**Kick-off: 2 kW AC servo motor**

An automation brand sells servo drives to builders of packaging lines and machine tools. It wants a matching 2 kW motor, made under contract and sold under its own name. The motor must suit its present drive and cables, and the mounting holes in its customers' machines. Volume is 20,000 a year.

- **Output:** 6.37 Nm continuously at 3000 rpm, 19.11 Nm peak, 5000 rpm at most. Rooms reach 40 °C; the motor is bolted to a metal plate.
- **Rotor inertia:** 5 kg cm² at most, for short cycles.
- **Drive:** three phases, 220 V class, 13.4 A continuous and 40.2 A peak. Its feedback port gives 5 V and reads RS-485; it expects 20 bits a turn.
- **Mounting:** flange 100 mm square, four 9 mm holes on a 115 mm circle, M8 screws put in from behind, pilot 95 h7 and 5 mm high.
- **Shaft end:** 22 h6, 45 mm from the flange, key 8 x 7 x 32, M6 thread in the end.
- **Shaft load:** 490 N radial at mid-length with 98 N axial, inward, for 20,000 hours.
- **Cables:** MIL-DTL-5015 plugs, shell 20, inserts 20-18 for power and 20-29 for signals, both on one side.
- **Sealing:** IP65 with plugs mated. Some motors will face an oil-filled gearbox.
- **Size:** 270 mm overall, connector mouths within 110 mm of the axis, 7.5 kg.
- **Service:** a technician must be able to change the position sensor on site without disturbing the shaft's bearings.
- **Cost:** 150 US dollars at the works.

The maker is a general motor works with presses, machine tools, moulding, winding, welding, heat treatment, painting and electronics assembly. Its suppliers cover castings of every kind, forgings, sintered parts, extrusions, rubber, magnets, bearings and connectors.

The designer's answer:

## What the shaft and the drive ask

The bearing centres come 9.5 and 145 mm behind the mounting face. The 490 N acts 22.5 mm in front of it, so the front bearing carries 490 × 167.5 / 135.5 = 606 N and the rear one 116 N. Peak torque is three times the rating, so saturation matters as much as heat.

## Torque behind a 100 mm flange

| Choice | Option | At the brief's limits | Result |
| --- | --- | --- | --- |
| Rotor | 60 mm across | Same torque at 0.69 of the length; core, magnets and the shaft inside them go from 4.0 to 5.8 kg cm² | Over 5 |
| | 50 mm across, 90 mm core | About 4.5 kg cm² in all | Taken |
| Winding | Spread over several slots | End turns of about 25 mm make the motor some 275 mm long | Over 270 |
| | One coil on each tooth | End turns under 10 mm | Taken |
| Core | One piece, wound by needle | The coils leave 0.2 mm beside the slot's middle, so no lane for a needle | Loses turns |
| | Twelve loose teeth | Bore depends on twelve joints, with a 0.5 mm running gap | Hard to keep round |
| | Star of teeth in a yoke ring | Bore punched as one circle; coils go on from outside | Taken |

Twelve teeth face ten poles. The star's 0.4 mm bridges at the bore leak flux and cost about 3% of the torque. That is the price of ready-wound coils.

Each tooth carries 15 turns of 1.6 mm wire. Thirty wires of 2.01 mm² fill about 60 of a slot's 150 mm². I estimate 176 V between lines at 5000 rpm; 19 turns would give 223 V, too much for the drive. The estimated torque is 7.0 Nm at 12.05 A and 19.9 Nm at 36.15 A, within the drive's currents.

## Keeping cogging low

Twelve teeth and ten poles cog 60 times a turn, every 6°. Three magnet rows, stepped by 2°, spread over that period. One lamination serves all three packs: it has three keyways, and each pack uses a different one. This saves two dies.

The field stands still in the rotor, so 0.91 mm plain DC01 does there, and costs less than electrical steel. At 5000 rpm a magnet pulls 0.0103 kg × 0.023 m × 524² = 65 N on a bond of 370 mm², or 0.18 MPa. An aramid band backs up the bond.

## Holding and sealing the shaft

A 6205 in the front shield locates the shaft. Its life is (14,000 / 606)³ million turns, or 68,000 hours at 3000 rpm. A 6004 slides in the rear shield, because aluminium and steel grow differently. Its wave washer pushes the shaft forward with 100 N, which about balances the 98 N thrust.

Under the key seat an 18 mm circle remains: 16 × 19,110 / (π × 18³) = 17 MPa at peak torque. The key presses with 1,737 N on 27.7 × 2.6 mm, 24 MPa. The radial load adds 490 × 9.5 × 32 / (π × 18³) = 8 MPa of bending at the seat's inner end. Even tripled for the notch, the shaft's stresses make 90 MPa together; C45 bears about 250 MPa in fatigue, so shaft and key hold. The seal runs on a hardened sleeve, so the shaft needs no hardening.

The FKM seal's spring side faces the gearbox oil. O-rings seal both shields and the cover, with 22% squeeze; gaskets seal the power box and receptacles.

## Heat and frame

I estimate losses of 70 W in copper, 45 W in iron and 20 W in friction. With 3 W/K into the mounting plate, the housing reaches 40 + 135 / 3 = 85 °C.

The stator is shrunk into the housing with at least 0.128 mm. The grip vanishes after 0.128 / (93 × 11.7e-6) = 118 K, near 137 °C. A cast-iron frame would add about 1.9 kg and break the mass limit, so the frame is aluminium. The housing has one section throughout, which suits extrusion. Its corners are relieved to a 101 mm circle, which leaves 57.5 − 50.5 − 6.5 = 0.5 mm beside a 13 mm M8 head.

## Reading 20 bits, and changing the sensor

A disc fixed straight to the motor shaft would need centring on site, and heat would move it by about 0.1 mm in a 0.3 mm optical gap. The encoder therefore has its own two bearings and comes off whole. Its disc has 2048 lines; interpolation by 512 would give 2²⁰ steps, but the processor for it and the line driver aren't in the model yet. A spring tether stops the body turning but lets the shaft grow. Its slotted feet set the commutation angle.

## Leads in a narrow end

Three 2 mm² leads run from the power receptacle through a grommet to the connection board. They are drawn taut, so no slack lies near the rotor. Earth has its own screw on bare metal. Five signal wires have a loop, so the cover comes off before their plug is pulled.

## Pieces and processes

At 20,000 a year, dies and moulds pay. Castings need draft and machining stock; the laminations need simple punched outlines.

| Pieces | Material | Process |
| --- | --- | --- |
| Two shields, encoder cover, power box | A380 | Die-cast, machined, painted |
| Housing | 6063-T6 | Extruded, sawn, bored, milled, painted |
| Star and yoke laminations, 253 each | M270-35A, 0.35 mm | Stamped, coated |
| Rotor laminations, 99 | DC01 | Stamped, coated |
| Bobbins, 12 | PBT-GF30 V0 | Moulded with two slides |
| Coils, 12 | Enamelled copper | Wound |
| Phase barriers, 12; nameplate | PET | Die-cut |
| Box gasket; grommet | NBR; silicone | Die-cut; moulded |
| Shaft | C45 | Turned, milled, ground |
| Seal sleeve | 100Cr6 | Turned, hardened, ground |
| Balance rings, 2; encoder body | 6061-T6 | Turned; body also milled |
| Encoder hub, bearing spacer | Stainless 303 | Turned; hub also milled |
| Encoder tether | Stainless 301 | Stamped, formed |
| Bearing retainer | DC01 | Stamped, zinc plated |
| Connection and encoder boards | FR4 | Etched |

Magnets, bearings, seals, receptacles, optics and fasteners are bought.

## Order of building, and service

Coils go on the star, the star into the yoke, and the wound stator into a housing at 220 °C. Power box and leads follow while the rear is open. The balanced rotor enters with the front shield. Then come the rear shield, oil seal, encoder and cover.

To change the encoder, remove four cover screws, the plug, two foot screws and one hub screw. The angle is then set again at the tether.

## Against the brief

| Target | Verdict |
| --- | --- |
| Torque and speed on this drive, at 40 °C | To be tested; estimated peak torque at 36.15 A is only 4% above the target |
| Inertia 5 kg cm² | Met by calculation, about 4.5 |
| Mounting, shaft end, cable plugs | Sizes met: flange 100, 9 mm holes on 115, pilot 95 × 5, shaft 22 × 45, key 8 × 7 × 32, M6, inserts 20-18 and 20-29. The seal's hub stands 2.5 mm beyond the pilot, and its sleeve leaves 37 of the shaft end's 45 mm free for a coupling; the buyer must say if its machines allow both |
| Shaft load, 20,000 h | Bearing fatigue life met, 68,000 h; grease life to be tested |
| IP65 and gearbox oil | To be tested |
| 20 bits a turn | To be tested on the drive's 5 V, RS-485 port, once the board is complete and the buyer has given the protocol |
| Length 270 mm | Met, 244 |
| Connector mouths 110 mm | Met, 97.3 and 73.3 |
| Mass 7.5 kg | Met, 6.2 nominal and about 6.5 by estimate |
| Sensor change on site | Met for the bearings, as the rear shield stays on; a way to read the angle on site has to be worked out |
| 150 dollars | Not costed; served by castings, extrusion, one rotor lamination and plain rotor steel |

Some weak spots stay open. Cooling depends on the customer's plate, whose least size has to be worked out. No sensor watches the winding; unless the buyer confirms that its drive protects it, one must be added. The impregnated stator can't be rewound. Press fits take 10 to 15 µm from the encoder bearings' play when warm. C3 clearance can be as little as 11 µm, and the parts list names no class yet, so fit and class must be settled together.

design.py (build123d, millimetres) builds the pieces and their assembly, and ends with product, the parts list, where each made piece names the folder of its shop programs. Its other words: bodies: what moves as one, the first standing still; joins: how the copies of a body hold; joints: a tree, each at 0 in the pose drawn; flexible: thin and springy; cables: drawn only; order: each copy with the way it comes from, and how far; show: about six seconds of the product at work; stands: false if it is held, hung or bolted down; mounted: what a wall, door or bench holds; in_place: wound, tied or threaded where it sits; yearly: how many are made in a year; spec: the ratings, loads, sizes and flows of such a product; drives: what moves each axis; tools: tool points with their payload. Part 1 of 2:

FILE: design.py
"""AC servo motor: 2 kW, 220 V, 3000 rpm, 100 mm flange, twelve teeth, ten poles, optical encoder, no brake."""
from functools import cache
from math import cos, hypot, pi, radians, sin, sqrt, tan

from build123d import *


# In the motor's own frame z runs along the shaft, from the mounting face toward the shaft's end, and y toward the receptacles.

# Ratings
RATED_NM, PEAK_NM, TOP_RPM, RADIAL_N, AXIAL_N = 6.37, 19.11, 5000, 490, 98

# Screw threads, ISO 261 coarse
PITCH = {2: 0.4, 3: 0.5, 4: 0.7, 5: 0.8, 6: 1.0}
CLEARANCE = {2: 2.4, 3: 3.4, 4: 4.5, 5: 5.5}
DRILL_POINT = 140
LEAD_IN, EDGE_BREAK = 0.5, 0.3
STOCK = 0.5  # on the machined faces of the die castings
DRAFT = 1

# Mounting face: bolt circle and pilot (h7) of the IEC 60072 flange FF115, with holes for M8
FRAME = 100
FLANGE_T, FLANGE_R = 12, 7
BOLT_CIRCLE, BOLT_HOLE = 115, 9
PILOT_D, PILOT_H = 95, 5

# Stations along the axis
FRONT_SEAM, REAR_SEAM, COVER_SEAM, REAR_END = -15, -145, -157, -199
HOUSING_L = FRONT_SEAM - REAR_SEAM

# Housing
FLAT_W, WAIST_D, EDGE_R = 67, 101, 3.5
GROOVE_W, GROOVE_R = 3, 0.6
GROOVES = [(9, 2), (15, 3.5), (21, 5.5)]  # from the middle of a face, deep
BORE_D, LAND_D = 93, 91
PAD_W, PAD_L, PAD_DEEP, PAD_R = 55, 45.5, 0.3, 5
PAD_Y = FRAME / 2 - PAD_DEEP
WINDOW_X, WINDOW_Z, WINDOW_W, WINDOW_L, WINDOW_R = -6.5, -135.3, 14, 8, 3.5  # way of the phase leads
GROMMET_T, GROMMET_L, GROMMET_LIP, GROMMET_SQUEEZE = 0.8, 4, 1.2, 0.2
EARTH_X, EARTH_Z = 10.5, -130
STATOR_KEY, STATOR_KEY_Z, STATOR_KEY_Y = (4, 14), -110, 45.3  # clocks the stack as it goes in; a rib of the power box caps it

# Joints of the shields
TIE_CIRCLE, TIE_ANGLE, TIE_THREAD = 108, 58, 13
TIE_WASHER, NOTCH_W = 1.3, 10.4
FRONT_NOTCH, REAR_NOTCH = 7.5, 3.5  # floors of the notches, from the mounting face and from the rear seam
SPIGOT_D, SPIGOT_L = BORE_D - 0.04, 5.5
CORD, GLAND_DEEP, GLAND_W, GLAND_AT = 1.5, 1.15, 2.15, 1.5  # O-ring and its groove, ISO 3601-2
DOWEL_D, DOWEL_L, DOWEL_CIRCLE, DOWEL_ANGLE, DOWEL_HOLE, DOWEL_DEEP = 3, 10, 100, 68, 3.1, 5.5

# Front shield, seal and bearing
RECESS_D, LEDGE_D, LEDGE_Z, RECESS_Z = 89, 81, 3.5, 1.5
STEP_D, STEP_Z, HUB_FOOT_D, HUB_D, HUB_Z, BLEND_R, CREST_R = 59, 4, 52, 48, 7.5, 0.8, 0.5
SEAL = (30, 40, 7)  # ISO 6194 type B with a dust lip; its open side faces out, toward the oil of a gearbox
FRONT_BEARING, FRONT_BEARING_Z = (25, 52, 15), -2  # 6205
FRONT_BEARING_BACK = FRONT_BEARING_Z - FRONT_BEARING[2]
FRONT_HUB_Z = FRONT_BEARING_BACK + 0.2  # the outer ring stands proud, so that the retainer clamps it
FRONT_HUB_D, THROAT_D, RELIEF_D, RELIEF_DEEP = 60, 36, 45, 0.5
POCKET_D, POCKET_Z, RIB_T = 87, -2, 3
LOBE_WALL, LOBE_POCKET, LOBE_FLOOR = 2, (10.5, 19), 3  # the lobes of both shields are cored
CORNER_SLOT, CORNER_SLOT_AT, DOWEL_LEAD = (9, 2.3, 6.5), 48.35, 8  # and so are the flange's corners, and a lead for the dowel's hole
RETAINER_CIRCLE, RECESS_HOLE = 60, 4.5
RETAINER_THREAD, RECESS_HOLE_FLOOR = 9.5, -1.5  # both blind, so that nothing passes the seal
RETAINER_OD, RETAINER_ID, RETAINER_T = 72, 45, 2.28  # 13 gauge

# Rear shield, from the rear seam backward
REAR_LOBES, REAR_BOSS_D, REAR_T = 9, 97, REAR_SEAM - COVER_SEAM
REAR_BEARING, REAR_BEARING_Z = (20, 42, 12), -139  # 6004
REAR_FLOOR, REAR_THROAT_D, REAR_HUB_D, FOOT_BOSS_H = 8.5, 22, 50, 3.5
WAVE = (34, 41, 0.5, 3)  # bore, outside, strip, waves
COLLAR_D, COLLAR_ID, COLLAR_L = 68.96, 63, 5  # spigot for the cover

# Encoder cover, from its seam backward
COVER_L = COVER_SEAM - REAR_END
COVER_FLANGE_D, COVER_FLANGE_T = 96, 3
CUP_FOOT_D, CUP_END_D, CUP_END_T = 74, 71.5, 2.5
COVER_BORE_D, CUP_INSIDE_D = 69, 66.5
RIBS, RIB_PITCH, RIB_H, RIB_FOOT_W, RIB_END_W, RIB_ROOT_R = 23, 12.3, 2.3, 3.6, 2.6, 1.5
BOSS_W, BOSS_Y, SIGNAL_Z = 40, 50.5, -180
BOSS_POCKET, BOSS_POCKET_AT, PORT_R = (9, 6, 6), (13.5, 38.8), 8.5
COVER_CIRCLE, COVER_THREAD = 89, 8

# Power box: x along the motor, z away from it
POWER_Z = -122
GASKET_T, GASKET_SET = 1, 0.8  # free and squeezed
BOX_Y = PAD_Y + GASKET_SET
BOX_L, BOX_W, BOX_BASE_T, BOX_R, BOX_H = 44, 54, 3.5, 4, 24
TOWER_FOOT, TOWER_TOP, TOWER_R, BOX_EDGE_R = (BOX_L - 0.4, 40.2), (39, 39), 2.5, 1
BOX_SCREWS, BOX_THREAD, SCALLOP_R = (24, 47), 6.5, 5.5
BUTTRESS_W, BUTTRESS_FOOT, BUTTRESS_KNEE, BUTTRESS_H = 12.5, 23.5, 20.5, 9
ROOM_L, ROOM_W, ROOM_H, ROOM_R = 35, 31, 15, 4
KEY_CAP_W, KEY_CAP_X = 7, 15.5
PLATE_L, PLATE_W, PLATE_T, PLATE_R, PLATE_Z = 28.5, 53, 0.25, 2, -83

# Receptacles: MIL-DTL-5015 shell size 20, thread 1 1/4-18 UNEF
SHELL_FLANGE, SHELL_FLANGE_T, SHELL_FLANGE_R, SHELL_HOLES, SHELL_THREAD = 38, 2.5, 4, 29.4, 6
BARREL_D, BARREL_ROOT_D, BARREL_BORE, BARREL_L, BARREL_PITCH = 31.75, 30.2, 27.4, 22, 25.4 / 18
SHELL_BACK_D, SHELL_BACK_L, SHELL_PORT, INSERT_D, INSERT_FACE, CUP_L = 28, 6, 29.5, 25, 7, 4
THICK_PIN, THIN_PIN = (2.4, 20.5), (1.6, 18.5)  # contacts of size 12 and 16: diameter, tip

# Shaft: end of 22 h6, with a DIN 6885 key in a P9 seat and a DIN 332 DS M6 centre
SHAFT_D, SHAFT_L, SHAFT_USABLE = 22, 45, 37
KEY_W, KEY_H, KEY_L, KEY_SEAT, END_THREAD = 8, 7, 32, 4, 20
SHOULDER_D, CORE_SEAT_D, CORE_SEAT_END, NECK_D = 33, 30, -128, 25
SHRINK, RING_SHRINK = 0.03, 0.08  # interference of the sleeve, and of the aluminium balance rings, which lose 0.03 when hot
PACK_PLAY = 0.03  # the rotor's packs are keyed and bonded
BEARING_FIT, KEY_FIT = 0.01, 0.03  # the bearings' k5 seats are so much over size, and the keys' P9 seats so much under
ROTOR_KEY, ROTOR_KEY_SEAT = (4, 80), 2.5
TAIL_D, TAIL_L, TAIL_THREAD = 10, 15, 9
PIN_D, PIN_L, PIN_DEEP, TAIL_PIN_AT = 2, 6, 3.8, 1.3  # dowels of the encoder; one stands so far behind the tail's shoulder
REAR_CLIP = (19, 1.2, 1.3)  # DIN 471: groove, thickness, groove's width

# Stator: a divided core, whose star of teeth takes ready-wound bobbins and is then keyed and bonded into its yoke
TEETH, FIRST_TOOTH = 12, 30
SHEET, SHEET_COAT = 0.35, 0.003  # the coat lies on both faces
STACK_L, STACK_Z = 90, -33  # star and yoke are stacked to this height within half a sheet, so that the bobbins go on
SHEET_PITCH = SHEET + 2 * SHEET_COAT
STATOR_SHEETS = round(STACK_L / SHEET_PITCH)
STATOR_SHRINK = 0.15  # in an H6 bore at least 0.128, which the housing outgrows at 137 C
STATOR_D, STATOR_BORE = BORE_D + STATOR_SHRINK, 51.6
TOOTH_W, SHOE_BACK, YOKE_AT, TOOTH_TIP = 7.6, 27.5, 41.4, 42.4
BRIDGE_T, BRIDGE_L, SLOT_MOUTH = 0.4, 2.5, 4  # the bridges that hold the star together saturate, and cost 3% of the torque
SEAT_PLAY, TOOTH_LEAD, PUNCH_R, SLOT_R = 0.02, 0.3, 0.2, 1  # the play round each tooth's tip is filled with epoxy
BOBBIN_WALL, BOBBIN_PLAY, END_PLAY, BOBBIN_DRAFT, NOSE_R, GATE_LAND = 0.9, 0.03, 0.2, 0.6, 2.15, 0.6
CHEEK_H, FENCE_H, BARRIER_PROUD = 7, 10, 9  # a bobbin's inner and outer flange, and the film between two coils, stand so far beyond the iron
BARRIER_W, BARRIER_T, BARRIER_R = 14, 0.25, 1
WIRE_D, ENAMELLED_D = 1.6, 1.64  # IEC 60317, grade 1
WIRE_PITCH, FIRST_LAYER, OUTER_ROW, TURN_R = 1.7, 5.65, 39.5, 3
LAYER_TURNS, REAR_TIERS = (7, 5, 3), (0, 0, 0, 0, 0, 0, 1, 2, 1, 1, 1, 3, 3, 3)  # at the rear each turn crosses over so many others
BOARD_T, RING_OD, RING_ID, TAIL_HOLE, LEAD_HOLE = 1.6, 89, 53, 1.9, 2.2
RING_Z = STACK_Z - STACK_L - FENCE_H
LEAD_D, LEAD_CIRCLE, LEAD_ANGLES = 2.3, 82, {"U": 23, "V": 53, "W": 83}  # from the first tooth: all three lie on the window's side of the motor
LEAD_Z, LANE_PITCH, LEAD_KNEES = -137, 3.5, {"U": 43.5, "V": 43.5, "W": 36.5}  # each turns out toward the window so far from the axis
LUG_L, LUG_T, LUG_AXIS, EARTH_WASHER = 9.5, 0.8, 1.8, 0.8

# Rotor
POLES, PACKS, SKEW = 10, 3, 2
ROTOR_SHEET, PACK_SHEETS = 0.91, 33  # the field stands still in the rotor, so its sheet may be thicker than the stator's
PACK_L = ROTOR_SHEET * PACK_SHEETS
CORE_FLAT, RIDGE_H = 21, 0.8
KEYWAY_W, KEYWAY_DEEP, KEYWAY_R = ROTOR_KEY[0] + 0.05, 1.8, 0.3
KEYWAYS = [k * (3 * 360 / POLES + SKEW) for k in (1, 0, -1)]  # each pack goes on the key by another of these, which sets the skew
MAGNET_D, MAGNET_W, MAGNET_L, CROWN_R = 50, 12.4, 29.8, 22
BAND_T, BALANCE_D, BALANCE_T = 0.3, 49, 4

# Encoder, from the front of its body backward
TETHER_T, TETHER_RISE, TETHER_BEND = 0.3, 4, 1.2
SADDLE_W, SADDLE_H = 7, 1  # the tether lies on these two pads only, and is free to flex both ways
TETHER_OD, TETHER_ID, ARM_W, LEG_X, FOOT_X = 38, 26, 14, 20.5, 30.3
BODY_CIRCLE, FOOT_CIRCLE, FOOT_SLOT, EMITTER_NOTCH = 32, 54, 4, 5
ENCODER_Z = COVER_SEAM - TETHER_RISE - TETHER_T - SADDLE_H
BODY_D, BODY_L, CHAMBER_D, CHAMBER_Z = 45, 17.2, 36, 12.5
ENCODER_BEARING = (15, 24, 5)  # 6802
BODY_SEAT_D = ENCODER_BEARING[1] + 0.02  # the thin outer rings are bonded in; pressed, they would lose their play
BORE_CLIP, HUB_CLIP = (25.2, 1.2, 1.3), (14.3, 1, 1.1)  # snap rings: groove, thickness, groove's width
SNAP_RING_W = 1.5
ENCODER_WAVE, ENCODER_WAVE_H = (21, 23.7, 0.3, 3), 1  # pushes the outer rings apart with 15 N while their adhesive sets
SPACER_L = ENCODER_WAVE_H + BORE_CLIP[1]
BEARING_PAIR = 2 * ENCODER_BEARING[2] + SPACER_L
HUB_NOSE, HUB_L, HUB_SHOULDER_D, DISC_SEAT_D, DISC_SEAT_T = 4, 16, 17.5, 21, 1.5
HUB_SLOT_W, HUB_SLOT_L = PIN_D + 0.05, 2.5
DISC_D, DISC_ID, DISC_T, DISC_Z = 34, 15, 1, 14.5
TRACK_R, TRACK_W, TRACK_PITCH = 15, 0.45, 0.5  # the mask's windows are 0.15 wide, so that it may lie 0.15 off
EMITTER_HOLE, RECEIVER_X, RECEIVER, MASK_T = 3.1, 14.5, (5, 5, 0.9), 0.5
# A source of 0.15 in the focus of the lens: over the gap of 0.3 its light blurs a line by 4.5 um, a tenth of the pitch
LENS_D, LENS_T, LENS_R, LENS_Z, BEAM_D, BEAM_Z = 4, 1.6, 5.2, 10.8, 3.6, 8
LENS_SEAT = LENS_D + 0.1
BOARD_ID, BOARD_CIRCLE, BOARD_ANGLE, BOARD_THREAD, BODY_THREAD, BOARD_PIN_HOLE = 10, 40.4, 30, 5.5, 6, PIN_D + 0.05
# Surface-mount headers, so that no pin stands out toward the disc: the body's size, then the plug's, then the height when mated
SOCKET, SOCKET_Y, SOCKET_WAYS, SOCKET_PITCH = ((13.95, 5, 6.6), (11.8, 3.4, 6.85), 8.6), 14, 5, 2  # JST PH
LAMP_SOCKET, LAMP_AT, LAMP_ANGLE, LAMP_PITCH = ((4, 2.9, 4.25), (3, 1.9, 5), 6.3), 17, -40, 1  # JST SH
SIGNAL_D, EMITTER_WIRE_D, EMITTER_PITCH = 1, 0.7, 2.54
LOOP_R, LOOP_PITCH, LOOP_DROPS = 21, 1.6, (12, 12, 9, 6, 3.5)
SHAFT_SHOULDER_Z = ENCODER_Z + HUB_NOSE
SHAFT_TAIL_Z = SHAFT_SHOULDER_Z - TAIL_L
TAIL_PIN_Z = SHAFT_SHOULDER_Z - TAIL_PIN_AT


def polar(radius, angle):
    return radius * cos(radians(angle)), radius * sin(radians(angle))


def turn(point, angle):
    return tuple(Vector(*point).rotate(Axis.Z, angle))[:len(point)]


def circle_of(diameter, count, start=0):
    return [polar(diameter / 2, start + 360 * k / count) for k in range(count)]


def corners_of(length, width):
    return [(i * length / 2, j * width / 2) for i, j in ((1, 1), (-1, 1), (-1, -1), (1, -1))]


def half_section(points):
    """The face to revolve about z, from its (radius, z) corners."""
    with BuildSketch(Plane.XZ) as section:
        with BuildLine():
            Polyline(*points, close=True)
        make_face()
    return section.sketch


def band(inside, outside, low, high):
    """The half section of a plain ring."""
    return half_section([(inside / 2, low), (outside / 2, low), (outside / 2, high), (inside / 2, high)])


def rounded_outline(corners):
    """A face from corners (x, y) or (x, y, radius)."""
    with BuildSketch() as outline:
        with BuildLine():
            Polyline(*[c[:2] for c in corners], close=True)
        make_face()
        for radius in sorted({c[2] for c in corners if len(c) > 2}):
            spots = [Vector(c[:2]) for c in corners if c[2:] == (radius,)]
            fillet([v for v in outline.vertices() if any((Vector(v) - s).length < 1e-4 for s in spots)], radius)
    face = outline.face()
    return face if face.normal_at().Z > 0 else -face


def drill_tip(diameter):
    return diameter / 2 / tan(radians(DRILL_POINT / 2))


def tap_drill(size, thread):
    """Diameter and full depth of the hole under a blind thread."""
    return size - PITCH[size], thread + 2 * PITCH[size]


def blind_hole(diameter, depth):
    with BuildPart() as hole:
        revolve(half_section([(0, 0), (diameter / 2, 0), (diameter / 2, -depth), (0, -depth - drill_tip(diameter))]), Axis.Z)
    return hole.part


def tapped_hole(size, thread):
    with BuildPart() as hole:
        add(blind_hole(*tap_drill(size, thread)))
        Cylinder(size / 2, thread, align=TOP)
    return hole.part


TOP, FOOT = (Align.CENTER, Align.CENTER, Align.MAX), (Align.CENTER, Align.CENTER, Align.MIN)
UPWARD = Rot(180, 0, 0)
TIES = circle_of(TIE_CIRCLE, 4, TIE_ANGLE)
REAR_TIES = [(-x, y) for x, y in TIES]
DOWEL = polar(DOWEL_CIRCLE / 2, DOWEL_ANGLE)
REAR_DOWEL = (-DOWEL[0], DOWEL[1])
BOLTS = circle_of(BOLT_CIRCLE, 4, 45)
RETAINER_SCREWS = circle_of(RETAINER_CIRCLE, 3, 90)
COVER_SCREWS = circle_of(COVER_CIRCLE, 4, 45)
FEET = circle_of(FOOT_CIRCLE, 2)
BODY_SCREWS = circle_of(BODY_CIRCLE, 2, 90)
BOARD_SCREWS = circle_of(BOARD_CIRCLE, 3, BOARD_ANGLE)
BOARD_PINS = circle_of(BOARD_CIRCLE, 2)
SHELL_SCREWS = corners_of(SHELL_HOLES, SHELL_HOLES)


# ---------------------------------------------------------------- frame

def frame_outline(inset=0.0):
    """Four flats with relieved corners: the outline of the housing and of the shields where they meet it."""
    with BuildSketch() as outline:
        Rectangle(FRAME - 2 * inset, FLAT_W - 2 * inset)
        Rectangle(FLAT_W - 2 * inset, FRAME - 2 * inset)
        with BuildSketch(mode=Mode.ADD):
            Circle(WAIST_D / 2 - inset)
            Rectangle(FRAME - 2 * inset, FRAME - 2 * inset, mode=Mode.INTERSECT)
        fillet(outline.vertices(), EDGE_R)
    return outline.face()


def housing_section():
    """The extruded profile."""
    with BuildSketch() as section:
        add(frame_outline())
        for side in (0, 180, 270):
            for offset, deep in GROOVES:
                with Locations(*[Rot(0, 0, side) * Pos(FRAME / 2, way * offset) for way in (1, -1)]):
                    RectangleRounded(2 * deep, GROOVE_W, GROOVE_R, mode=Mode.SUBTRACT)
        Circle(LAND_D / 2, mode=Mode.SUBTRACT)
    return section.face()


def register(face, floor):
    """A bore of the housing, from its mouth to its shoulder."""
    way, r = (1 if floor > face else -1), BORE_D / 2
    return [(r + LEAD_IN, face), (r, face + way * 1), (r, floor), (LAND_D / 2, floor)]


HOUSING_FRONT_BORE = register(0, -SPIGOT_L - 1)
HOUSING_REAR_BORE = register(-HOUSING_L, STACK_Z - FRONT_SEAM)


def make_housing():
    side = Plane((0, PAD_Y, -FRONT_SEAM), x_dir=(0, 0, 1), z_dir=(0, 1, 0))
    with BuildPart() as housing:
        extrude(housing_section(), HOUSING_L, dir=(0, 0, -1))
        for bore in (HOUSING_FRONT_BORE, HOUSING_REAR_BORE):
            revolve(half_section([*bore, (0, bore[-1][1]), (0, bore[0][1])]), Axis.Z, mode=Mode.SUBTRACT)
        for end in (Pos(0, 0, 0), Pos(0, 0, -HOUSING_L) * UPWARD):
            flip = 1 if end.position.Z == 0 else -1
            with Locations(*[end * Pos(x, flip * y) for x, y in TIES]):
                add(tapped_hole(5, TIE_THREAD), mode=Mode.SUBTRACT)
            with Locations(end * Pos(DOWEL[0], flip * DOWEL[1])):
                add(blind_hole(DOWEL_D, DOWEL_DEEP + 0.5), mode=Mode.SUBTRACT)
        with BuildSketch(side):  # sealing pad of the power box, open to the rear
            with Locations((REAR_SEAM, 0)):
                RectangleRounded(2 * PAD_L, PAD_W, PAD_R)
        extrude(amount=1, mode=Mode.SUBTRACT)
        with BuildSketch(side):
            with Locations((WINDOW_Z, WINDOW_X)):
                RectangleRounded(WINDOW_L, WINDOW_W, WINDOW_R)
            with Locations((EARTH_Z, EARTH_X)):
                Circle(4 / 2)
            with Locations((STATOR_KEY_Z, 0)):
                SlotOverall(STATOR_KEY[1], STATOR_KEY[0] - KEY_FIT)
        extrude(amount=-10, mode=Mode.SUBTRACT)
        with Locations(*[side.location * Pos(POWER_Z + x, y) for x, y in corners_of(*BOX_SCREWS)]):
            add(tapped_hole(3, BOX_THREAD), mode=Mode.SUBTRACT)
    return housing.part


def spigot(diameter, face, length, outside):
    """The turned line of a joint face and its spigot, from the outside to the spigot's end; length is signed."""
    r, way = diameter / 2, (1 if length > 0 else -1)
    return [(outside, face), (r, face), (r, face + length - way * LEAD_IN), (r - LEAD_IN, face + length)]


def gland(diameter, face, way):
    """The O-ring groove of a spigot."""
    r, near, far = diameter / 2, face + way * GLAND_AT, face + way * (GLAND_AT + GLAND_W)
    return [(r + 1, near), (r - GLAND_DEEP, near), (r - GLAND_DEEP, far), (r + 1, far)]


def notch(floor, top, spread):
    """The room for a tie screw's head, open toward +y, with draft."""
    with BuildPart() as room:
        for z, width in ((floor, NOTCH_W - spread), (top, NOTCH_W + spread)):
            with BuildSketch(Plane.XY.offset(z)):
                with Locations((0, NOTCH_W)):
                    SlotCenterToCenter(2 * NOTCH_W, width, rotation=90)
        loft(ruled=True)
    return room.part


def rib(inner, outer, floor, top):
    """A drafted radial rib along +x."""
    with BuildPart() as web:
        with BuildSketch(Plane.YZ.offset(inner)):
            Polygon((-RIB_T / 2 - 0.3, floor), (RIB_T / 2 + 0.3, floor), (RIB_T / 2 - 0.3, top), (-RIB_T / 2 + 0.3, top), align=None)
        extrude(amount=outer - inner, dir=(1, 0, 0))
    return web.part


def boss(foot_d, floor, top):
    """A boss with 3 degrees of draft."""
    with BuildPart() as post:
        revolve(half_section([(0, floor), (foot_d / 2, floor), (foot_d / 2 - abs(top - floor) * tan(radians(3)), top), (0, top)]), Axis.Z)
    return post.part


FRONT_SPIGOT_END = FRONT_SEAM - SPIGOT_L
FRONT_FACE = [(FRAME * 0.72, 0), (PILOT_D / 2, 0), (PILOT_D / 2, PILOT_H - LEAD_IN), (PILOT_D / 2 - LEAD_IN, PILOT_H), (RECESS_D / 2 - 0.5, PILOT_H)]
SEAL_BORE = [(SEAL[1] / 2 + 0.8, HUB_Z), (SEAL[1] / 2, HUB_Z - 0.8), (SEAL[1] / 2, 0), (THROAT_D / 2 - 1.5, 0)]
FRONT_JOINT = [*spigot(SPIGOT_D, FRONT_SEAM, -SPIGOT_L, FRAME * 0.62), (POCKET_D / 2 - 0.5, FRONT_SPIGOT_END)]
FRONT_SEAT = [(RETAINER_OD / 2 + 1, FRONT_HUB_Z), (FRONT_BEARING[1] / 2 + LEAD_IN, FRONT_HUB_Z), (FRONT_BEARING[1] / 2, FRONT_HUB_Z + LEAD_IN),
              (FRONT_BEARING[1] / 2, FRONT_BEARING_Z), (RELIEF_D / 2, FRONT_BEARING_Z), (RELIEF_D / 2 - RELIEF_DEEP, FRONT_BEARING_Z + RELIEF_DEEP),
              (THROAT_D / 2, FRONT_BEARING_Z + RELIEF_DEEP), (THROAT_D / 2, 1)]


def cored_hole(diameter, start, end):
    """What a core pin forms, with 2 degrees of draft."""
    with BuildPart() as pin:
        revolve(half_section([(0, start), (diameter / 2, start), (diameter / 2 - abs(end - start) * tan(radians(2)), end), (0, end)]), Axis.Z)
    return pin.part


def lobe_pockets(face, floor, hand):
    """Cored from the joint face: a pocket in each lobe that has no screw, and a lead for the dowel's hole beside each screw. hand is -1 on the rear shield."""
    x, y = FRAME / 2 - LOBE_WALL, FLAT_W / 2 - LOBE_WALL
    corners = [(hand * u, v, 1.5) for u, v in ((x, y - LOBE_POCKET[1]), (x - LOBE_POCKET[0], y), (x, y))]
    with BuildPart() as pocket:
        extrude(Pos(0, 0, face - STOCK) * rounded_outline(corners[::-hand]), floor - face + STOCK, taper=3)
        fillet(pocket.edges().group_by(Axis.Z)[-1], 0.6)
        with Locations((hand * DOWEL[0], DOWEL[1], face - STOCK)):
            Cone(DOWEL_D / 2, DOWEL_D / 2 - 0.3, min(floor - face, DOWEL_LEAD) + STOCK, align=FOOT)
    return [Rot(0, 0, 90 * k) * solid for k in range(4) for solid in pocket.solids()]


def front_cores():
    """The pockets and holes that the die's core forms in the front shield."""
    ties = [Pos(*p) * cored_hole(CLEARANCE[5] - STOCK, FRONT_SEAM - STOCK, -FRONT_NOTCH) for p in TIES]
    leads = [Pos(*p) * cored_hole(3, FRONT_HUB_Z - STOCK, FRONT_HUB_Z + 8) for p in RETAINER_SCREWS]
    with BuildPart() as slots:
        with BuildSketch(Plane.XY.offset(FRONT_SEAM - STOCK)):
            with PolarLocations(CORNER_SLOT_AT, 4, 45):
                SlotOverall(*CORNER_SLOT[:2], rotation=90)
        extrude(amount=CORNER_SLOT[2] + STOCK, taper=2)
    return [*lobe_pockets(FRONT_SEAM, -LOBE_FLOOR, 1), *slots.solids(), *ties, *leads]


@cache
def front_shield_casting():
    """As it leaves the die, which parts at the back of the flange: a web of 3.5 with ribs between the bearing's hub and the cored flange."""
    neck, hub, end = FRONT_SEAM - STOCK, FRONT_HUB_Z - STOCK, FRONT_SPIGOT_END - STOCK
    pilot, seal, throat, seat, spigot_r = PILOT_D / 2 + STOCK, SEAL[1] / 2 - STOCK, THROAT_D / 2 - STOCK, FRONT_BEARING[1] / 2 - STOCK, SPIGOT_D / 2 + STOCK
    front = [(pilot + 0.2, STOCK), (pilot, PILOT_H + STOCK), (RECESS_D / 2 + 0.5, PILOT_H + STOCK), (RECESS_D / 2, LEDGE_Z, BLEND_R), (LEDGE_D / 2, LEDGE_Z, CREST_R),
             (LEDGE_D / 2 - 0.8, RECESS_Z, BLEND_R), (STEP_D / 2 + 0.5, RECESS_Z, BLEND_R), (STEP_D / 2 - 0.5, STEP_Z, CREST_R), (HUB_FOOT_D / 2, STEP_Z, BLEND_R), (HUB_D / 2, HUB_Z, CREST_R)]
    bores = [(seal + 0.2, HUB_Z), (seal - 0.2, STOCK, BLEND_R), (throat - 0.15, STOCK), (throat, FRONT_BEARING_Z - STOCK), (seat - 0.3, FRONT_BEARING_Z - STOCK, BLEND_R), (seat + 0.25, hub)]
    rear = [(FRONT_HUB_D / 2 - 0.5, hub), (FRONT_HUB_D / 2 + 0.2, POCKET_Z, 1.5), (POCKET_D / 2 - 0.6, POCKET_Z, 1.5), (POCKET_D / 2, end),
            (spigot_r, end), (spigot_r + 0.2, neck), (pilot + 0.2, neck)]
    with BuildPart() as casting:
        with BuildSketch(Plane.XY.offset(-FLANGE_T)):
            RectangleRounded(FRAME, FRAME, FLANGE_R)
        extrude(amount=FLANGE_T + STOCK, taper=DRAFT)
        loft([Pos(0, 0, -FLANGE_T) * frame_outline(), Pos(0, 0, neck) * frame_outline(0.07)], ruled=True)
        Cylinder(PILOT_D / 2, 2 * -neck, mode=Mode.SUBTRACT)
        revolve(Plane.XZ * rounded_outline([*front, *bores, *rear]), Axis.Z)
        with PolarLocations(0, 6, 30):
            add(rib(FRONT_HUB_D / 2 - 1, POCKET_D / 2 + 1, POCKET_Z + 0.5, -FLANGE_T + 1))
        with Locations(*circle_of(RETAINER_CIRCLE + 1, 3, 90)):
            add(boss(9, POCKET_Z + 0.5, hub))
        with PolarLocations(0, 4):
            add(Pos(*TIES[0]) * notch(-FRONT_NOTCH, STOCK, 0.4), mode=Mode.SUBTRACT)
        with Locations(*BOLTS):
            add(cored_hole(BOLT_HOLE - STOCK, STOCK, -FLANGE_T), mode=Mode.SUBTRACT)
        with Locations(*RETAINER_SCREWS):
            add(cored_hole(RECESS_HOLE, STEP_Z, RECESS_HOLE_FLOOR), mode=Mode.SUBTRACT)
        add(front_cores(), mode=Mode.SUBTRACT)
    return casting.part


def turned_away(line, to):
    """All that lies between a turned line and the level `to`."""
    return half_section([*line, (line[-1][0], to), (line[0][0], to)])


def make_front_shield():
    with BuildPart() as shield:
        add(front_shield_casting())
        for line, to in ((FRONT_FACE, HUB_Z), (SEAL_BORE, HUB_Z + 1), (FRONT_JOINT, FRONT_SPIGOT_END - 2)):
            revolve(turned_away(line, to), Axis.Z, mode=Mode.SUBTRACT)
        revolve(turned_away([*FRONT_SEAT, (0, 1)], FRONT_HUB_Z - 2), Axis.Z, mode=Mode.SUBTRACT)
        revolve(half_section(gland(SPIGOT_D, FRONT_SEAM, -1)), Axis.Z, mode=Mode.SUBTRACT)
        with Locations(*BOLTS):
            Hole(BOLT_HOLE / 2)
        with Locations(*TIES):
            Hole(CLEARANCE[5] / 2)
        with Locations(*[(x, y, FRONT_HUB_Z) for x, y in RETAINER_SCREWS]):
            add(UPWARD * tapped_hole(4, RETAINER_THREAD), mode=Mode.SUBTRACT)
        with Locations(Pos(*DOWEL, FRONT_SEAM) * UPWARD):
            add(blind_hole(DOWEL_HOLE, DOWEL_DEEP), mode=Mode.SUBTRACT)
    return shield.part


REAR_HUB_END = REAR_SEAM - REAR_BEARING_Z
REAR_JOINT = [*spigot(SPIGOT_D, 0, -SPIGOT_L, FRAME * 0.62), (POCKET_D / 2 - 0.5, -SPIGOT_L)]
REAR_SEAT = [(REAR_HUB_D / 2 + 1, REAR_HUB_END), (REAR_BEARING[1] / 2 + LEAD_IN, REAR_HUB_END), (REAR_BEARING[1] / 2, REAR_HUB_END + LEAD_IN),
             (REAR_BEARING[1] / 2, REAR_FLOOR), (REAR_THROAT_D / 2, REAR_FLOOR), (REAR_THROAT_D / 2, REAR_T + 1)]
COVER_JOINT = [*spigot(COLLAR_D, REAR_T, COLLAR_L, REAR_BOSS_D / 2 + 1), (COLLAR_ID / 2 - 0.5, REAR_T + COLLAR_L)]


def rear_cores():
    return lobe_pockets(0, REAR_LOBES - LOBE_FLOOR, -1)


@cache
def rear_shield_casting():
    """As it leaves the die, which parts at the joint face. Its z points to the rear."""
    face, hub, end, seat = -STOCK, REAR_HUB_END - STOCK, -SPIGOT_L - STOCK, REAR_BEARING[1] / 2
    with BuildPart() as casting:
        loft([Pos(0, 0, face) * frame_outline(), Pos(0, 0, REAR_LOBES) * frame_outline(0.17)], ruled=True)
        Cylinder(PILOT_D / 2, 2 * REAR_T, mode=Mode.SUBTRACT)
        revolve(half_section([  # round boss and collar behind; spigot, pocket and bearing hub in front
            (REAR_BOSS_D / 2, face), (REAR_BOSS_D / 2, REAR_LOBES), (REAR_BOSS_D / 2 - 0.1, REAR_T + STOCK), (COLLAR_D / 2 + STOCK + 0.2, REAR_T + STOCK),
            (COLLAR_D / 2 + STOCK, REAR_T + COLLAR_L + STOCK), (COLLAR_ID / 2 + 0.4, REAR_T + COLLAR_L + STOCK), (COLLAR_ID / 2, REAR_T),
            (REAR_THROAT_D / 2 - STOCK, REAR_T), (REAR_THROAT_D / 2 - STOCK + 0.2, REAR_FLOOR - STOCK), (seat - 0.9, REAR_FLOOR - STOCK), (seat - 0.3, hub),
            (REAR_HUB_D / 2, hub), (REAR_HUB_D / 2 + 0.7, REAR_FLOOR - 1), (REAR_HUB_D / 2 + 1.7, REAR_FLOOR), (POCKET_D / 2 - 1.7, REAR_FLOOR),
            (POCKET_D / 2 - 0.7, REAR_FLOOR - 1), (POCKET_D / 2, end), (SPIGOT_D / 2 + STOCK, end), (SPIGOT_D / 2 + STOCK + 0.2, face)]), Axis.Z)
        with PolarLocations(0, 4, 45):
            add(rib(seat + 3, POCKET_D / 2 + 1, REAR_FLOOR + 0.5, 3))
        with Locations(*circle_of(COVER_CIRCLE - 3, 4, 45)):
            add(boss(7, REAR_FLOOR + 0.5, 1))
        with Locations(*FEET):
            add(boss(8, REAR_FLOOR + 0.5, REAR_FLOOR - FOOT_BOSS_H))
        with Locations(*[Rot(0, 0, 90 * k) * Pos(*REAR_TIES[0]) for k in range(4)]):
            add(notch(REAR_NOTCH, REAR_T + STOCK, 0.4), mode=Mode.SUBTRACT)
        add(rear_cores(), mode=Mode.SUBTRACT)
    return casting.part


def make_rear_shield():
    with BuildPart() as shield:
        add(rear_shield_casting())
        for line, to in ((REAR_JOINT, -SPIGOT_L - 1), ([*REAR_SEAT, (0, REAR_T + 1)], REAR_HUB_END - 1), (COVER_JOINT, REAR_T + COLLAR_L + 1)):
            revolve(turned_away(line, to), Axis.Z, mode=Mode.SUBTRACT)
        for groove in (gland(SPIGOT_D, 0, -1), gland(COLLAR_D, REAR_T, 1)):
            revolve(half_section(groove), Axis.Z, mode=Mode.SUBTRACT)
        with Locations(*REAR_TIES):
            Hole(CLEARANCE[5] / 2)
        with Locations(*[(x, y, REAR_T) for x, y in COVER_SCREWS]):
            add(tapped_hole(3, COVER_THREAD), mode=Mode.SUBTRACT)
        with Locations(*FEET):
            Hole(3 / 2)
        with Locations(Pos(*REAR_DOWEL) * UPWARD):
            add(blind_hole(DOWEL_HOLE, DOWEL_DEEP), mode=Mode.SUBTRACT)
    return shield.part


def cup_section(diameter, rib_w):
    """The cover's round wall with its cooling ribs, which leave the boss free."""
    r, tip = diameter / 2, rib_w * 0.3
    root = sqrt(r * r - rib_w * rib_w / 4)
    angles = [270 + RIB_PITCH * (k - (RIBS - 1) / 2) for k in range(RIBS)]
    with BuildSketch() as section:
        with BuildLine():
            for angle, following in zip(angles, [*angles[1:], angles[0] + 360]):
                flank = [turn(p, angle) for p in ((root, -rib_w / 2), (r + RIB_H - 0.8 * tip, -tip), (r + RIB_H, 0), (r + RIB_H - 0.8 * tip, tip), (root, rib_w / 2))]
                Line(*flank[:2])
                ThreePointArc(*flank[1:4])
                Line(*flank[3:])
                ThreePointArc(flank[4], polar(r, (angle + following) / 2), turn((root, -rib_w / 2), following))
        make_face()
        fillet([v for v in section.vertices() if hypot(v.X, v.Y) < r + 0.01], RIB_ROOT_R)
    return section.face()


COVER_BORE = [(COVER_BORE_D / 2 + LEAD_IN, 0), (COVER_BORE_D / 2, 1), (COVER_BORE_D / 2, COLLAR_L + 0.5), (COVER_BORE_D / 2 - 1, COLLAR_L + 1.5)]
PORT_AT = COVER_SEAM - SIGNAL_Z


def cover_rooms():
    """What the core forms: the inside of the cup, and two pockets in the boss."""
    top = COVER_L - CUP_END_T
    with BuildPart() as cup:
        revolve(half_section([(0, -STOCK), (COVER_BORE_D / 2 - 0.3, -STOCK), (CUP_INSIDE_D / 2, top - 1.5), (CUP_INSIDE_D / 2 - 1.5, top), (0, top)]), Axis.Z)
    with BuildPart() as pockets:
        with BuildSketch(Plane.XY.offset(-STOCK)):
            with Locations(*[(way * BOSS_POCKET_AT[0], BOSS_POCKET_AT[1]) for way in (1, -1)]):
                RectangleRounded(*BOSS_POCKET[:2], 1.5)
        extrude(amount=BOSS_POCKET[2] + STOCK, taper=3)
    return [cup.part, *pockets.solids()]


def cover_port(beyond=2):
    """What the slide forms in the boss, and so far beyond its face."""
    with BuildPart() as port:
        for y in (BOSS_Y / 2, BOSS_Y + beyond):
            grown = (y - BOSS_Y) * tan(radians(2))
            with BuildSketch(Plane((0, y, PORT_AT), x_dir=(1, 0, 0), z_dir=(0, 1, 0))):
                RectangleRounded(SHELL_PORT + 2 * grown, SHELL_PORT + 2 * grown, PORT_R + grown)
        loft(ruled=True)
    return port.part


@cache
def cover_outside():
    with BuildPart() as solid:
        with Locations((0, 0, -STOCK)):
            Cone(COVER_FLANGE_D / 2, COVER_FLANGE_D / 2 - 0.1, COVER_FLANGE_T + STOCK, align=FOOT)
        loft([Pos(0, 0, COVER_FLANGE_T) * cup_section(CUP_FOOT_D, RIB_FOOT_W), Pos(0, 0, COVER_L) * cup_section(CUP_END_D, RIB_END_W)], ruled=True)
        for z, spare in ((-STOCK, 0.8), (COVER_L, 0)):  # boss of the signal receptacle
            with BuildSketch(Plane.XY.offset(z)):
                Rectangle(BOSS_W + spare, BOSS_Y + 0.3 + spare * 0.7, align=(Align.CENTER, Align.MIN))
        loft(ruled=True)
    return solid.part


def cover_casting():
    """As it leaves the die, which parts at the joint face. Its z points to the rear."""
    with BuildPart() as casting:
        add(cover_outside())
        add([*cover_rooms(), cover_port()], mode=Mode.SUBTRACT)
    return casting.part


def make_encoder_cover():
    face = Plane((0, BOSS_Y, PORT_AT), x_dir=(0, 0, 1), z_dir=(0, 1, 0))
    with BuildPart() as cover:
        add(cover_casting())
        revolve(half_section([*COVER_BORE, (0, COVER_BORE[-1][1]), (0, -1), (FRAME, -1), (FRAME, 0)]), Axis.Z, mode=Mode.SUBTRACT)
        split(bisect_by=face, keep=Keep.BOTTOM)
        with Locations(*[(x, y, COVER_FLANGE_T) for x, y in COVER_SCREWS]):
            Hole(CLEARANCE[3] / 2, COVER_FLANGE_T)
        with Locations(*[face.location * Pos(x, y) for x, y in SHELL_SCREWS]):
            add(tapped_hole(3, SHELL_THREAD), mode=Mode.SUBTRACT)
    return cover.part


def room_corners(inset=0.0):
    """The room in the power box; a rib of its front wall reaches over the stator's key."""
    x, y, cap_x, cap_y = ROOM_L / 2 - inset, ROOM_W / 2 - inset, KEY_CAP_X - inset, KEY_CAP_W / 2 + inset
    side = [(cap_x, cap_y, 1), (x, cap_y + 2, 1), (x, y, ROOM_R - inset), (-x, y, ROOM_R - inset)]
    return side + [(u, -v, r) for u, v, r in side[::-1]]


def box_room():
    with BuildPart() as room:
        loft([Pos(0, 0, z) * rounded_outline(room_corners((z + STOCK) * tan(radians(2)))) for z in (-STOCK, ROOM_H)], ruled=True)
        with Locations((0, 0, ROOM_H)):
            Cone(SHELL_PORT / 2, SHELL_PORT / 2 - 0.4, BOX_H + STOCK - ROOM_H, align=FOOT)
    return room.part


@cache
def box_casting():
    """As it leaves the die, which parts at the underside of the base."""
    top = BOX_H + STOCK
    with BuildPart() as casting:
        with BuildSketch(Plane.XY.offset(-STOCK)):
            RectangleRounded(BOX_L, BOX_W, BOX_R)
        extrude(amount=BOX_BASE_T + STOCK, taper=2)
        fillet(casting.edges().group_by(Axis.Z)[-1], BOX_EDGE_R)
        for z, size in ((0, TOWER_FOOT), (top, TOWER_TOP)):  # the tower's end walls rise flush from the base
            with BuildSketch(Plane.XY.offset(z)):
                RectangleRounded(*size, TOWER_R)
        loft(ruled=True)
        with Locations(*[(x, y, BOX_BASE_T) for x, y in corners_of(*BOX_SCREWS)]):
            Cone(SCALLOP_R, SCALLOP_R + 0.6, top - BOX_BASE_T, align=FOOT, mode=Mode.SUBTRACT)
        for z, reach, width in ((BOX_BASE_T, BUTTRESS_FOOT, BUTTRESS_W + 0.2), (BUTTRESS_H, BUTTRESS_KNEE, BUTTRESS_W), (top, BUTTRESS_KNEE - 0.3, BUTTRESS_W - 0.6)):
            with BuildSketch(Plane.XY.offset(z)):
                Rectangle(width, 2 * reach)
        loft(ruled=True)
        add(box_room(), mode=Mode.SUBTRACT)
    return casting.part


def make_power_box():
    with BuildPart() as box:
        add(box_casting())
        Box(2 * BOX_L, 2 * BOX_W, BOX_H, align=FOOT, mode=Mode.INTERSECT)
        with Locations(*[(x, y, BOX_BASE_T) for x, y in corners_of(*BOX_SCREWS)]):
            Hole(CLEARANCE[3] / 2, BOX_BASE_T)
        with Locations(*[(x, y, BOX_H) for x, y in SHELL_SCREWS]):
            add(tapped_hole(3, SHELL_THREAD), mode=Mode.SUBTRACT)
    return box.part


def make_box_gasket():
    with BuildPart() as gasket:
        with BuildSketch():
            RectangleRounded(BOX_L, BOX_W, BOX_R)
            add(rounded_outline(room_corners()), mode=Mode.SUBTRACT)
            with Locations(*corners_of(*BOX_SCREWS)):
                Circle(CLEARANCE[3] / 2, mode=Mode.SUBTRACT)
        extrude(amount=GASKET_T)
    return gasket.part


LANES = [WINDOW_X + k * LANE_PITCH for k in (-1, 0, 1)]


def make_grommet():
    """Plugs the window and grips the three phase leads; its lip lies on the pad at the front and the sides."""
    length, width = WINDOW_L + GROMMET_SQUEEZE, WINDOW_W + GROMMET_SQUEEZE
    with BuildPart() as grommet:
        with BuildSketch():
            with Locations((GROMMET_LIP / 2, 0)):
                RectangleRounded(length + GROMMET_LIP, WINDOW_W + 2 * GROMMET_LIP, WINDOW_R + GROMMET_LIP - 0.2)
            RectangleRounded(length, width, WINDOW_R + GROMMET_SQUEEZE / 2)
        extrude(amount=GROMMET_T)
        with BuildSketch():
            RectangleRounded(length, width, WINDOW_R + GROMMET_SQUEEZE / 2)
        extrude(amount=-GROMMET_L)
        with Locations(*[(LEAD_Z - WINDOW_Z, x - WINDOW_X) for x in LANES]):
            Hole(LEAD_D / 2)
    return grommet.part


def make_nameplate():
    with BuildPart() as plate:
        with BuildSketch():
            RectangleRounded(PLATE_L, PLATE_W, PLATE_R)
        extrude(amount=PLATE_T)
    return plate.part


def make_bearing_retainer():
    with BuildPart() as retainer:
        with BuildSketch():
            Circle(RETAINER_OD / 2)
            Circle(RETAINER_ID / 2, mode=Mode.SUBTRACT)
            with Locations(*RETAINER_SCREWS):
                Circle(CLEARANCE[4] / 2, mode=Mode.SUBTRACT)
        extrude(amount=RETAINER_T)
    return retainer.part


# ---------------------------------------------------------------- stator

HALF_PITCH = 180 / TEETH


def mirrored(side):
    """A whole outline from its corners on one side of the x axis."""
    return [(c[0], -c[1], *c[2:]) for c in side] + side[::-1]


def slot_corners():
    """The slot that lies along +x between two teeth of the star: bridge, shoe, flank, and the lead at the tooth's tip."""
    a, flank = radians(HALF_PITCH), -TOOTH_W / 2
    lip = (SHOE_BACK * sin(a) - SLOT_MOUTH / 2) / cos(a)
    lip, root, lead, beyond = (turn(p, HALF_PITCH) for p in ((SHOE_BACK, -lip), (SHOE_BACK, flank), (TOOTH_TIP - TOOTH_LEAD, flank), (TOOTH_TIP + 1, flank + TOOTH_LEAD + 1)))
    return mirrored([(STATOR_BORE / 2 + BRIDGE_T, BRIDGE_L / 2, PUNCH_R), lip, (*root, PUNCH_R), lead, beyond, (TOOTH_TIP + 3, SLOT_MOUTH)])


def make_star_lamination():
    with BuildPart() as lamination:
        with BuildSketch():
            RegularPolygon(TOOTH_TIP, TEETH, major_radius=False, rotation=HALF_PITCH)
            Circle(STATOR_BORE / 2, mode=Mode.SUBTRACT)
            with PolarLocations(0, TEETH, HALF_PITCH):
                add(rounded_outline(slot_corners()), mode=Mode.SUBTRACT)
        extrude(amount=SHEET)
    return lamination.part


def yoke_corners():
    """The opening of the yoke: twelve flats behind the bobbins, each with a seat for its tooth."""
    seat = TOOTH_W / 2 + SEAT_PLAY
    flat = [*mirrored([(YOKE_AT, seat), (TOOTH_TIP + SEAT_PLAY, seat, PUNCH_R)]), (YOKE_AT, YOKE_AT * tan(radians(HALF_PITCH)), SLOT_R)]
    return [(*turn(c[:2], 360 * k / TEETH), *c[2:]) for k in range(TEETH) for c in flat]


KEY_NOTCH = [turn((r, way * (STATOR_KEY[0] + 0.1) / 2), 90 - FIRST_TOOTH) for r, way in ((STATOR_KEY_Y, 1), (STATOR_KEY_Y, -1), (STATOR_D / 2 + 1, -1), (STATOR_D / 2 + 1, 1))]


def make_yoke_lamination():
    with BuildPart() as lamination:
        with BuildSketch():
            Circle(STATOR_D / 2)
            add(rounded_outline(yoke_corners()), mode=Mode.SUBTRACT)
            add(rounded_outline(KEY_NOTCH), mode=Mode.SUBTRACT)
        extrude(amount=SHEET)
    return lamination.part


BOBBIN_H, BOBBIN_SLOPE = YOKE_AT - SHOE_BACK - 2 * BOBBIN_PLAY, tan(radians(BOBBIN_DRAFT))
WINDING_L = STACK_L + 2 * END_PLAY  # of a turn's straight sides
BORE_SPARE = BOBBIN_H / 2 * BOBBIN_SLOPE


def tube_section(half_width, corner):
    """Round at the front, where the wire turns straight over; square at the rear, where the layers cross and room is short."""
    with BuildSketch() as section:
        with Locations((WINDING_L / 4, 0)):
            SlotCenterToCenter(WINDING_L / 2, 2 * half_width)
        with Locations((-corner / 2, 0)):
            RectangleRounded(WINDING_L + corner, 2 * half_width, corner)
    return section.face()


def bobbin_bore():
    """The room for the tooth, narrowest half way up, where the mould's two cores meet. A rib under each nose stands over the stack's end."""
    with BuildPart() as bore:
        for z, spare in ((0, BORE_SPARE), (BOBBIN_H / 2, 0), (BOBBIN_H, BORE_SPARE)):
            with BuildSketch(Plane.XY.offset(z)):
                add(tube_section(TOOTH_W / 2 + BOBBIN_PLAY + spare, NOSE_R - BOBBIN_WALL - BORE_SPARE + spare))
                with GridLocations(WINDING_L + TOOTH_W, 0, 2, 1):
                    Rectangle(TOOTH_W - 2 * spare, BOBBIN_WALL + 2 * (BORE_SPARE - spare), mode=Mode.SUBTRACT)
        loft(ruled=True)
    return bore.part


def bobbin_reach(z):
    """How far a flange reaches to each side at that height: up to the barrier in the middle of the slot."""
    return (SHOE_BACK + z) * tan(radians(HALF_PITCH)) - BARRIER_T / 2 / cos(radians(HALF_PITCH))


BOBBIN_EDGE = bobbin_reach(BOBBIN_H - GATE_LAND)

@cache
def bobbin_outside():
    with BuildPart() as solid:
        with BuildSketch():
            add(tube_section(TOOTH_W / 2 + BOBBIN_PLAY + BORE_SPARE + BOBBIN_WALL, NOSE_R))
        extrude(amount=BOBBIN_H)
        reach = bobbin_reach(BOBBIN_H)
        for z, proud, side in ((0, CHEEK_H, Align.MIN), (BOBBIN_H, FENCE_H, Align.MAX)):  # the flanges taper toward both slides
            for y in (-reach, 0, reach):
                with BuildSketch(Plane.XZ.offset(y)):
                    with Locations((0, z)):
                        Rectangle(STACK_L + 2 * (proud - abs(y) * BOBBIN_SLOPE), BOBBIN_WALL + (bobbin_reach(z) - abs(y)) * BOBBIN_SLOPE, align=(Align.CENTER, side))
            loft(ruled=True)
        with BuildSketch(Plane.YZ):
            side = [(bobbin_reach(-1), -1), (BOBBIN_EDGE, BOBBIN_H - GATE_LAND), (BOBBIN_EDGE, BOBBIN_H + 1)]
            Polygon(*side, *[(-y, z) for y, z in side[::-1]], align=None)
        extrude(amount=STACK_L, both=True, mode=Mode.INTERSECT)
        tube = [f for f in solid.faces() if f.bounding_box().size.Z > BOBBIN_H / 2]
        fillet([e for f in tube for e in f.edges() if e.bounding_box().size.Z < BOBBIN_WALL], BOBBIN_WALL / 2)
    return solid.part


def make_bobbin():
    """Insulates a coil from tooth, shoe and yoke; its outer flange carries the connection board. Its x points to the front, its z from the shoe toward the yoke."""
    with BuildPart() as bobbin:
        add(bobbin_outside())
        add(bobbin_bore(), mode=Mode.SUBTRACT)
    return bobbin.part


BARRIER_L = STACK_L + 2 * BARRIER_PROUD
BARRIER_AT = (SHOE_BACK + YOKE_AT) / 2 / cos(radians(HALF_PITCH))


def make_phase_barrier():
    """Parts the two coils of a slot."""
    with BuildPart() as barrier:
        with BuildSketch():
            RectangleRounded(BARRIER_L, BARRIER_W, BARRIER_R)
        extrude(amount=BARRIER_T)
    return barrier.part


def conductors():
    """Where the wire lies beside the tooth, in the order of winding: (along the tooth, across it). Each layer lies in the hollows of the one below and runs back over it."""
    spots = []
    for layer, turns in enumerate(LAYER_TURNS):
        rows = [OUTER_ROW - (k + layer % 2 / 2) * WIRE_PITCH for k in range(turns)]
        spots += [(u, way * (FIRST_LAYER + layer * WIRE_PITCH * sin(radians(60)))) for u in (rows if layer % 2 else rows[::-1]) for way in (-1, 1)]
    return spots


COIL_TAIL = STACK_L + FENCE_H + BOARD_T + 0.8


def coil_corners():
    """The wire from end to end: each corner with its radius. At the front each turn crosses in a half circle, at the rear it moves on to the next row."""
    spots = conductors()
    corners = []
    for k in range(len(spots) - 1):
        for along, across in spots[k:k + 2]:
            if k % 2:
                corners.append((Vector(along, across, STACK_L + END_PLAY + TURN_R + REAR_TIERS[k // 2] * WIRE_PITCH), TURN_R + abs(across) - FIRST_LAYER))
            else:
                corners.append((Vector(along, across, -END_PLAY - abs(across)), abs(across)))
    return [(Vector(*spots[0], COIL_TAIL), 0), *corners, (Vector(*spots[-1], COIL_TAIL), 0)]


def make_coil():
    """Fifteen turns in three layers, which fill 41% of the slot with copper. Its z points to the rear, where both ends rise to the connection board."""
    corners = coil_corners()
    with BuildPart() as coil:
        with BuildLine() as wire:
            for (start, leaving), (end, arriving), following in zip(corners, corners[1:], [*corners[2:], None]):
                way = (end - start).normalized()
                if (end - start).length > leaving + arriving + 0.001:
                    Line(start + way * leaving, end - way * arriving)
                if following:
                    TangentArc(end - way * arriving, end + (following[0] - end).normalized() * arriving, tangent=way)
        with BuildSketch(Plane(corners[0][0])):
            Circle(ENAMELLED_D / 2)
        sweep(path=wire.wire())
    return coil.part


COIL_STARTS = [turn(conductors()[0], 360 * k / TEETH) for k in range(TEETH)]
COIL_ENDS = [turn(conductors()[-1], 360 * k / TEETH) for k in range(TEETH)]
LEAD_PADS = {phase: polar(LEAD_CIRCLE / 2, angle) for phase, angle in LEAD_ANGLES.items()}


def make_connection_board():
    with BuildPart() as board:
        with BuildSketch():
            Circle(RING_OD / 2)
            Circle(RING_ID / 2, mode=Mode.SUBTRACT)
            with Locations(*COIL_STARTS, *COIL_ENDS):
                Circle(TAIL_HOLE / 2, mode=Mode.SUBTRACT)
            with Locations(*LEAD_PADS.values()):
                Circle(LEAD_HOLE / 2, mode=Mode.SUBTRACT)
        extrude(amount=BOARD_T)
    return board.part


# ---------------------------------------------------------------- rotor

def step(diameter, start, end, lead=LEAD_IN):
    """One diameter of a turned piece, with a chamfer where it starts."""
    return [(diameter / 2 - lead, start), (diameter / 2, start + (lead if end > start else -lead)), (diameter / 2, end)]


SHOULDER_END = STACK_Z + BALANCE_T
SHAFT_NECK_Z = SHAFT_L - SHAFT_USABLE
REAR_CLIP_Z = REAR_BEARING_Z - REAR_BEARING[2]
REAR_GROOVE = (REAR_CLIP_Z - REAR_CLIP[1], REAR_CLIP_Z - REAR_CLIP[1] + REAR_CLIP[2])
# The shaft's steps, from each end toward the shoulder: diameter, from, to, chamfer
SHAFT_FRONT = [(SHAFT_D, SHAFT_L, SHAFT_NECK_Z, 1), (FRONT_BEARING[0] + BEARING_FIT, SHAFT_NECK_Z, FRONT_BEARING_BACK, LEAD_IN),
               (SHOULDER_D, FRONT_BEARING_BACK, SHOULDER_END, EDGE_BREAK)]
SHAFT_REAR = [(TAIL_D - 0.02, SHAFT_TAIL_Z, SHAFT_SHOULDER_Z, LEAD_IN), (REAR_BEARING[0] + BEARING_FIT, SHAFT_SHOULDER_Z, REAR_BEARING_Z, LEAD_IN),
              (NECK_D, REAR_BEARING_Z, CORE_SEAT_END, EDGE_BREAK), (CORE_SEAT_D - PACK_PLAY, CORE_SEAT_END, SHOULDER_END, LEAD_IN)]
ROTOR_KEY_Z, ROTOR_KEY_Y = STACK_Z - PACKS * PACK_L / 2, CORE_SEAT_D / 2 - ROTOR_KEY_SEAT
CENTRES = {6: 8, 4: 5.5}  # thread: mouth of its 60 degree centre


def centre_hole(size, thread):
    with BuildPart() as hole:
        add(tapped_hole(size, thread))
        Cone(0, CENTRES[size] / 2, CENTRES[size] / 2 / tan(radians(30)), align=TOP)
    return hole.part


def key_outline(length, width):
    """Round at the inner end and square at the other, which lies `length` further out."""
    with BuildSketch(Plane((0, SHAFT_D / 2 - KEY_SEAT, SHAFT_L - KEY_L), x_dir=(0, 0, 1), z_dir=(0, 1, 0))) as outline:
        with Locations((KEY_W / 2, 0)):
            Circle(width / 2)
            Rectangle(length - KEY_W / 2, width, align=(Align.MIN, Align.CENTER))
    return outline.sketch


def make_shaft():
    front, rear = ([corner for size in steps for corner in step(*size)] for steps in (SHAFT_FRONT, SHAFT_REAR))
    with BuildPart() as shaft:
        revolve(half_section([(0, SHAFT_L), *front, *rear[::-1], (0, SHAFT_TAIL_Z)]), Axis.Z)
        revolve(band(REAR_CLIP[0], NECK_D, *REAR_GROOVE), Axis.Z, mode=Mode.SUBTRACT)
        with Locations((0, 0, SHAFT_L)):
            add(centre_hole(6, END_THREAD), mode=Mode.SUBTRACT)
        with Locations(Pos(0, 0, SHAFT_TAIL_Z) * UPWARD):
            add(centre_hole(4, TAIL_THREAD), mode=Mode.SUBTRACT)
        extrude(key_outline(KEY_L + 1, KEY_W - KEY_FIT), KEY_H, mode=Mode.SUBTRACT)
        with BuildSketch(Plane((0, ROTOR_KEY_Y, ROTOR_KEY_Z), x_dir=(0, 0, 1), z_dir=(0, 1, 0))):
            SlotOverall(ROTOR_KEY[1], ROTOR_KEY[0] - KEY_FIT)
        extrude(amount=ROTOR_KEY[0], mode=Mode.SUBTRACT)
        with Locations(Plane((0, TAIL_D / 2, TAIL_PIN_Z), z_dir=(0, 1, 0))):
            add(blind_hole(PIN_D, PIN_DEEP), mode=Mode.SUBTRACT)
            add(blind_hole(PIN_D - 0.1, PIN_DEEP + 0.6), mode=Mode.SUBTRACT)
    return shaft.part


def make_key():
    with BuildPart() as key:
        extrude(key_outline(KEY_L - 0.3, KEY_W), KEY_H)
        chamfer(key.faces().sort_by(Axis.Y)[-1].edges(), 0.4)
    return key.part


def bush_line(outside, bore, length, lead=LEAD_IN):
    ro, ri = outside / 2, bore / 2
    return [(ri + lead, 0), (ro - lead, 0), (ro, lead), (ro, length - lead), (ro - lead, length), (ri + lead, length), (ri, length - lead), (ri, lead)]


SLEEVE = (SEAL[0], FRONT_BEARING[0] + BEARING_FIT - SHRINK, SHAFT_NECK_Z - FRONT_BEARING_Z)  # its end is the shoulder for a hub, 0.5 clear of the shield
BALANCE_RING = (BALANCE_D, CORE_SEAT_D - PACK_PLAY - RING_SHRINK, BALANCE_T)


def make_seal_sleeve():
    with BuildPart() as sleeve:
        revolve(half_section(bush_line(*SLEEVE)), Axis.Z)
    return sleeve.part


def make_balance_ring():
    with BuildPart() as ring:
        revolve(half_section(bush_line(*BALANCE_RING, EDGE_BREAK)), Axis.Z)
    return ring.part


def core_corners():
    """Ten flats for the magnets, and a ridge between each two that locates them."""
    side = MAGNET_W / 2 + 0.1
    corners = []
    for k in range(POLES):
        corners += [turn(p, 360 * k / POLES) for p in ((CORE_FLAT + RIDGE_H, -side - 0.15), (CORE_FLAT, -side), (CORE_FLAT, side), (CORE_FLAT + RIDGE_H, side + 0.15))]
    return corners


def make_rotor_lamination():
    """Each keyway lies under the middle of a magnet, where the core carries least flux."""
    with BuildPart() as lamination:
        with BuildSketch():
            add(rounded_outline(core_corners()))
            Circle(CORE_SEAT_D / 2, mode=Mode.SUBTRACT)
            with Locations(*[Rot(0, 0, angle) for angle in KEYWAYS]):
                RectangleRounded(CORE_SEAT_D / 2 + KEYWAY_DEEP, KEYWAY_W, KEYWAY_R, align=(Align.MIN, Align.CENTER), mode=Mode.SUBTRACT)
        extrude(amount=ROTOR_SHEET)
    return lamination.part


def make_magnet():
    with BuildPart() as magnet:
        with BuildSketch():
            with Locations((MAGNET_D / 2 - CROWN_R, 0)):
                Circle(CROWN_R)
            with Locations((CORE_FLAT, 0)):
                Rectangle(MAGNET_D, MAGNET_W, align=(Align.MIN, Align.CENTER), mode=Mode.INTERSECT)
        extrude(amount=MAGNET_L)
    return magnet.part


def make_ring(outside, bore, length):
    with BuildPart() as ring:
        Cylinder(outside / 2, length, align=FOOT)
        Hole(bore / 2)
    return ring.part
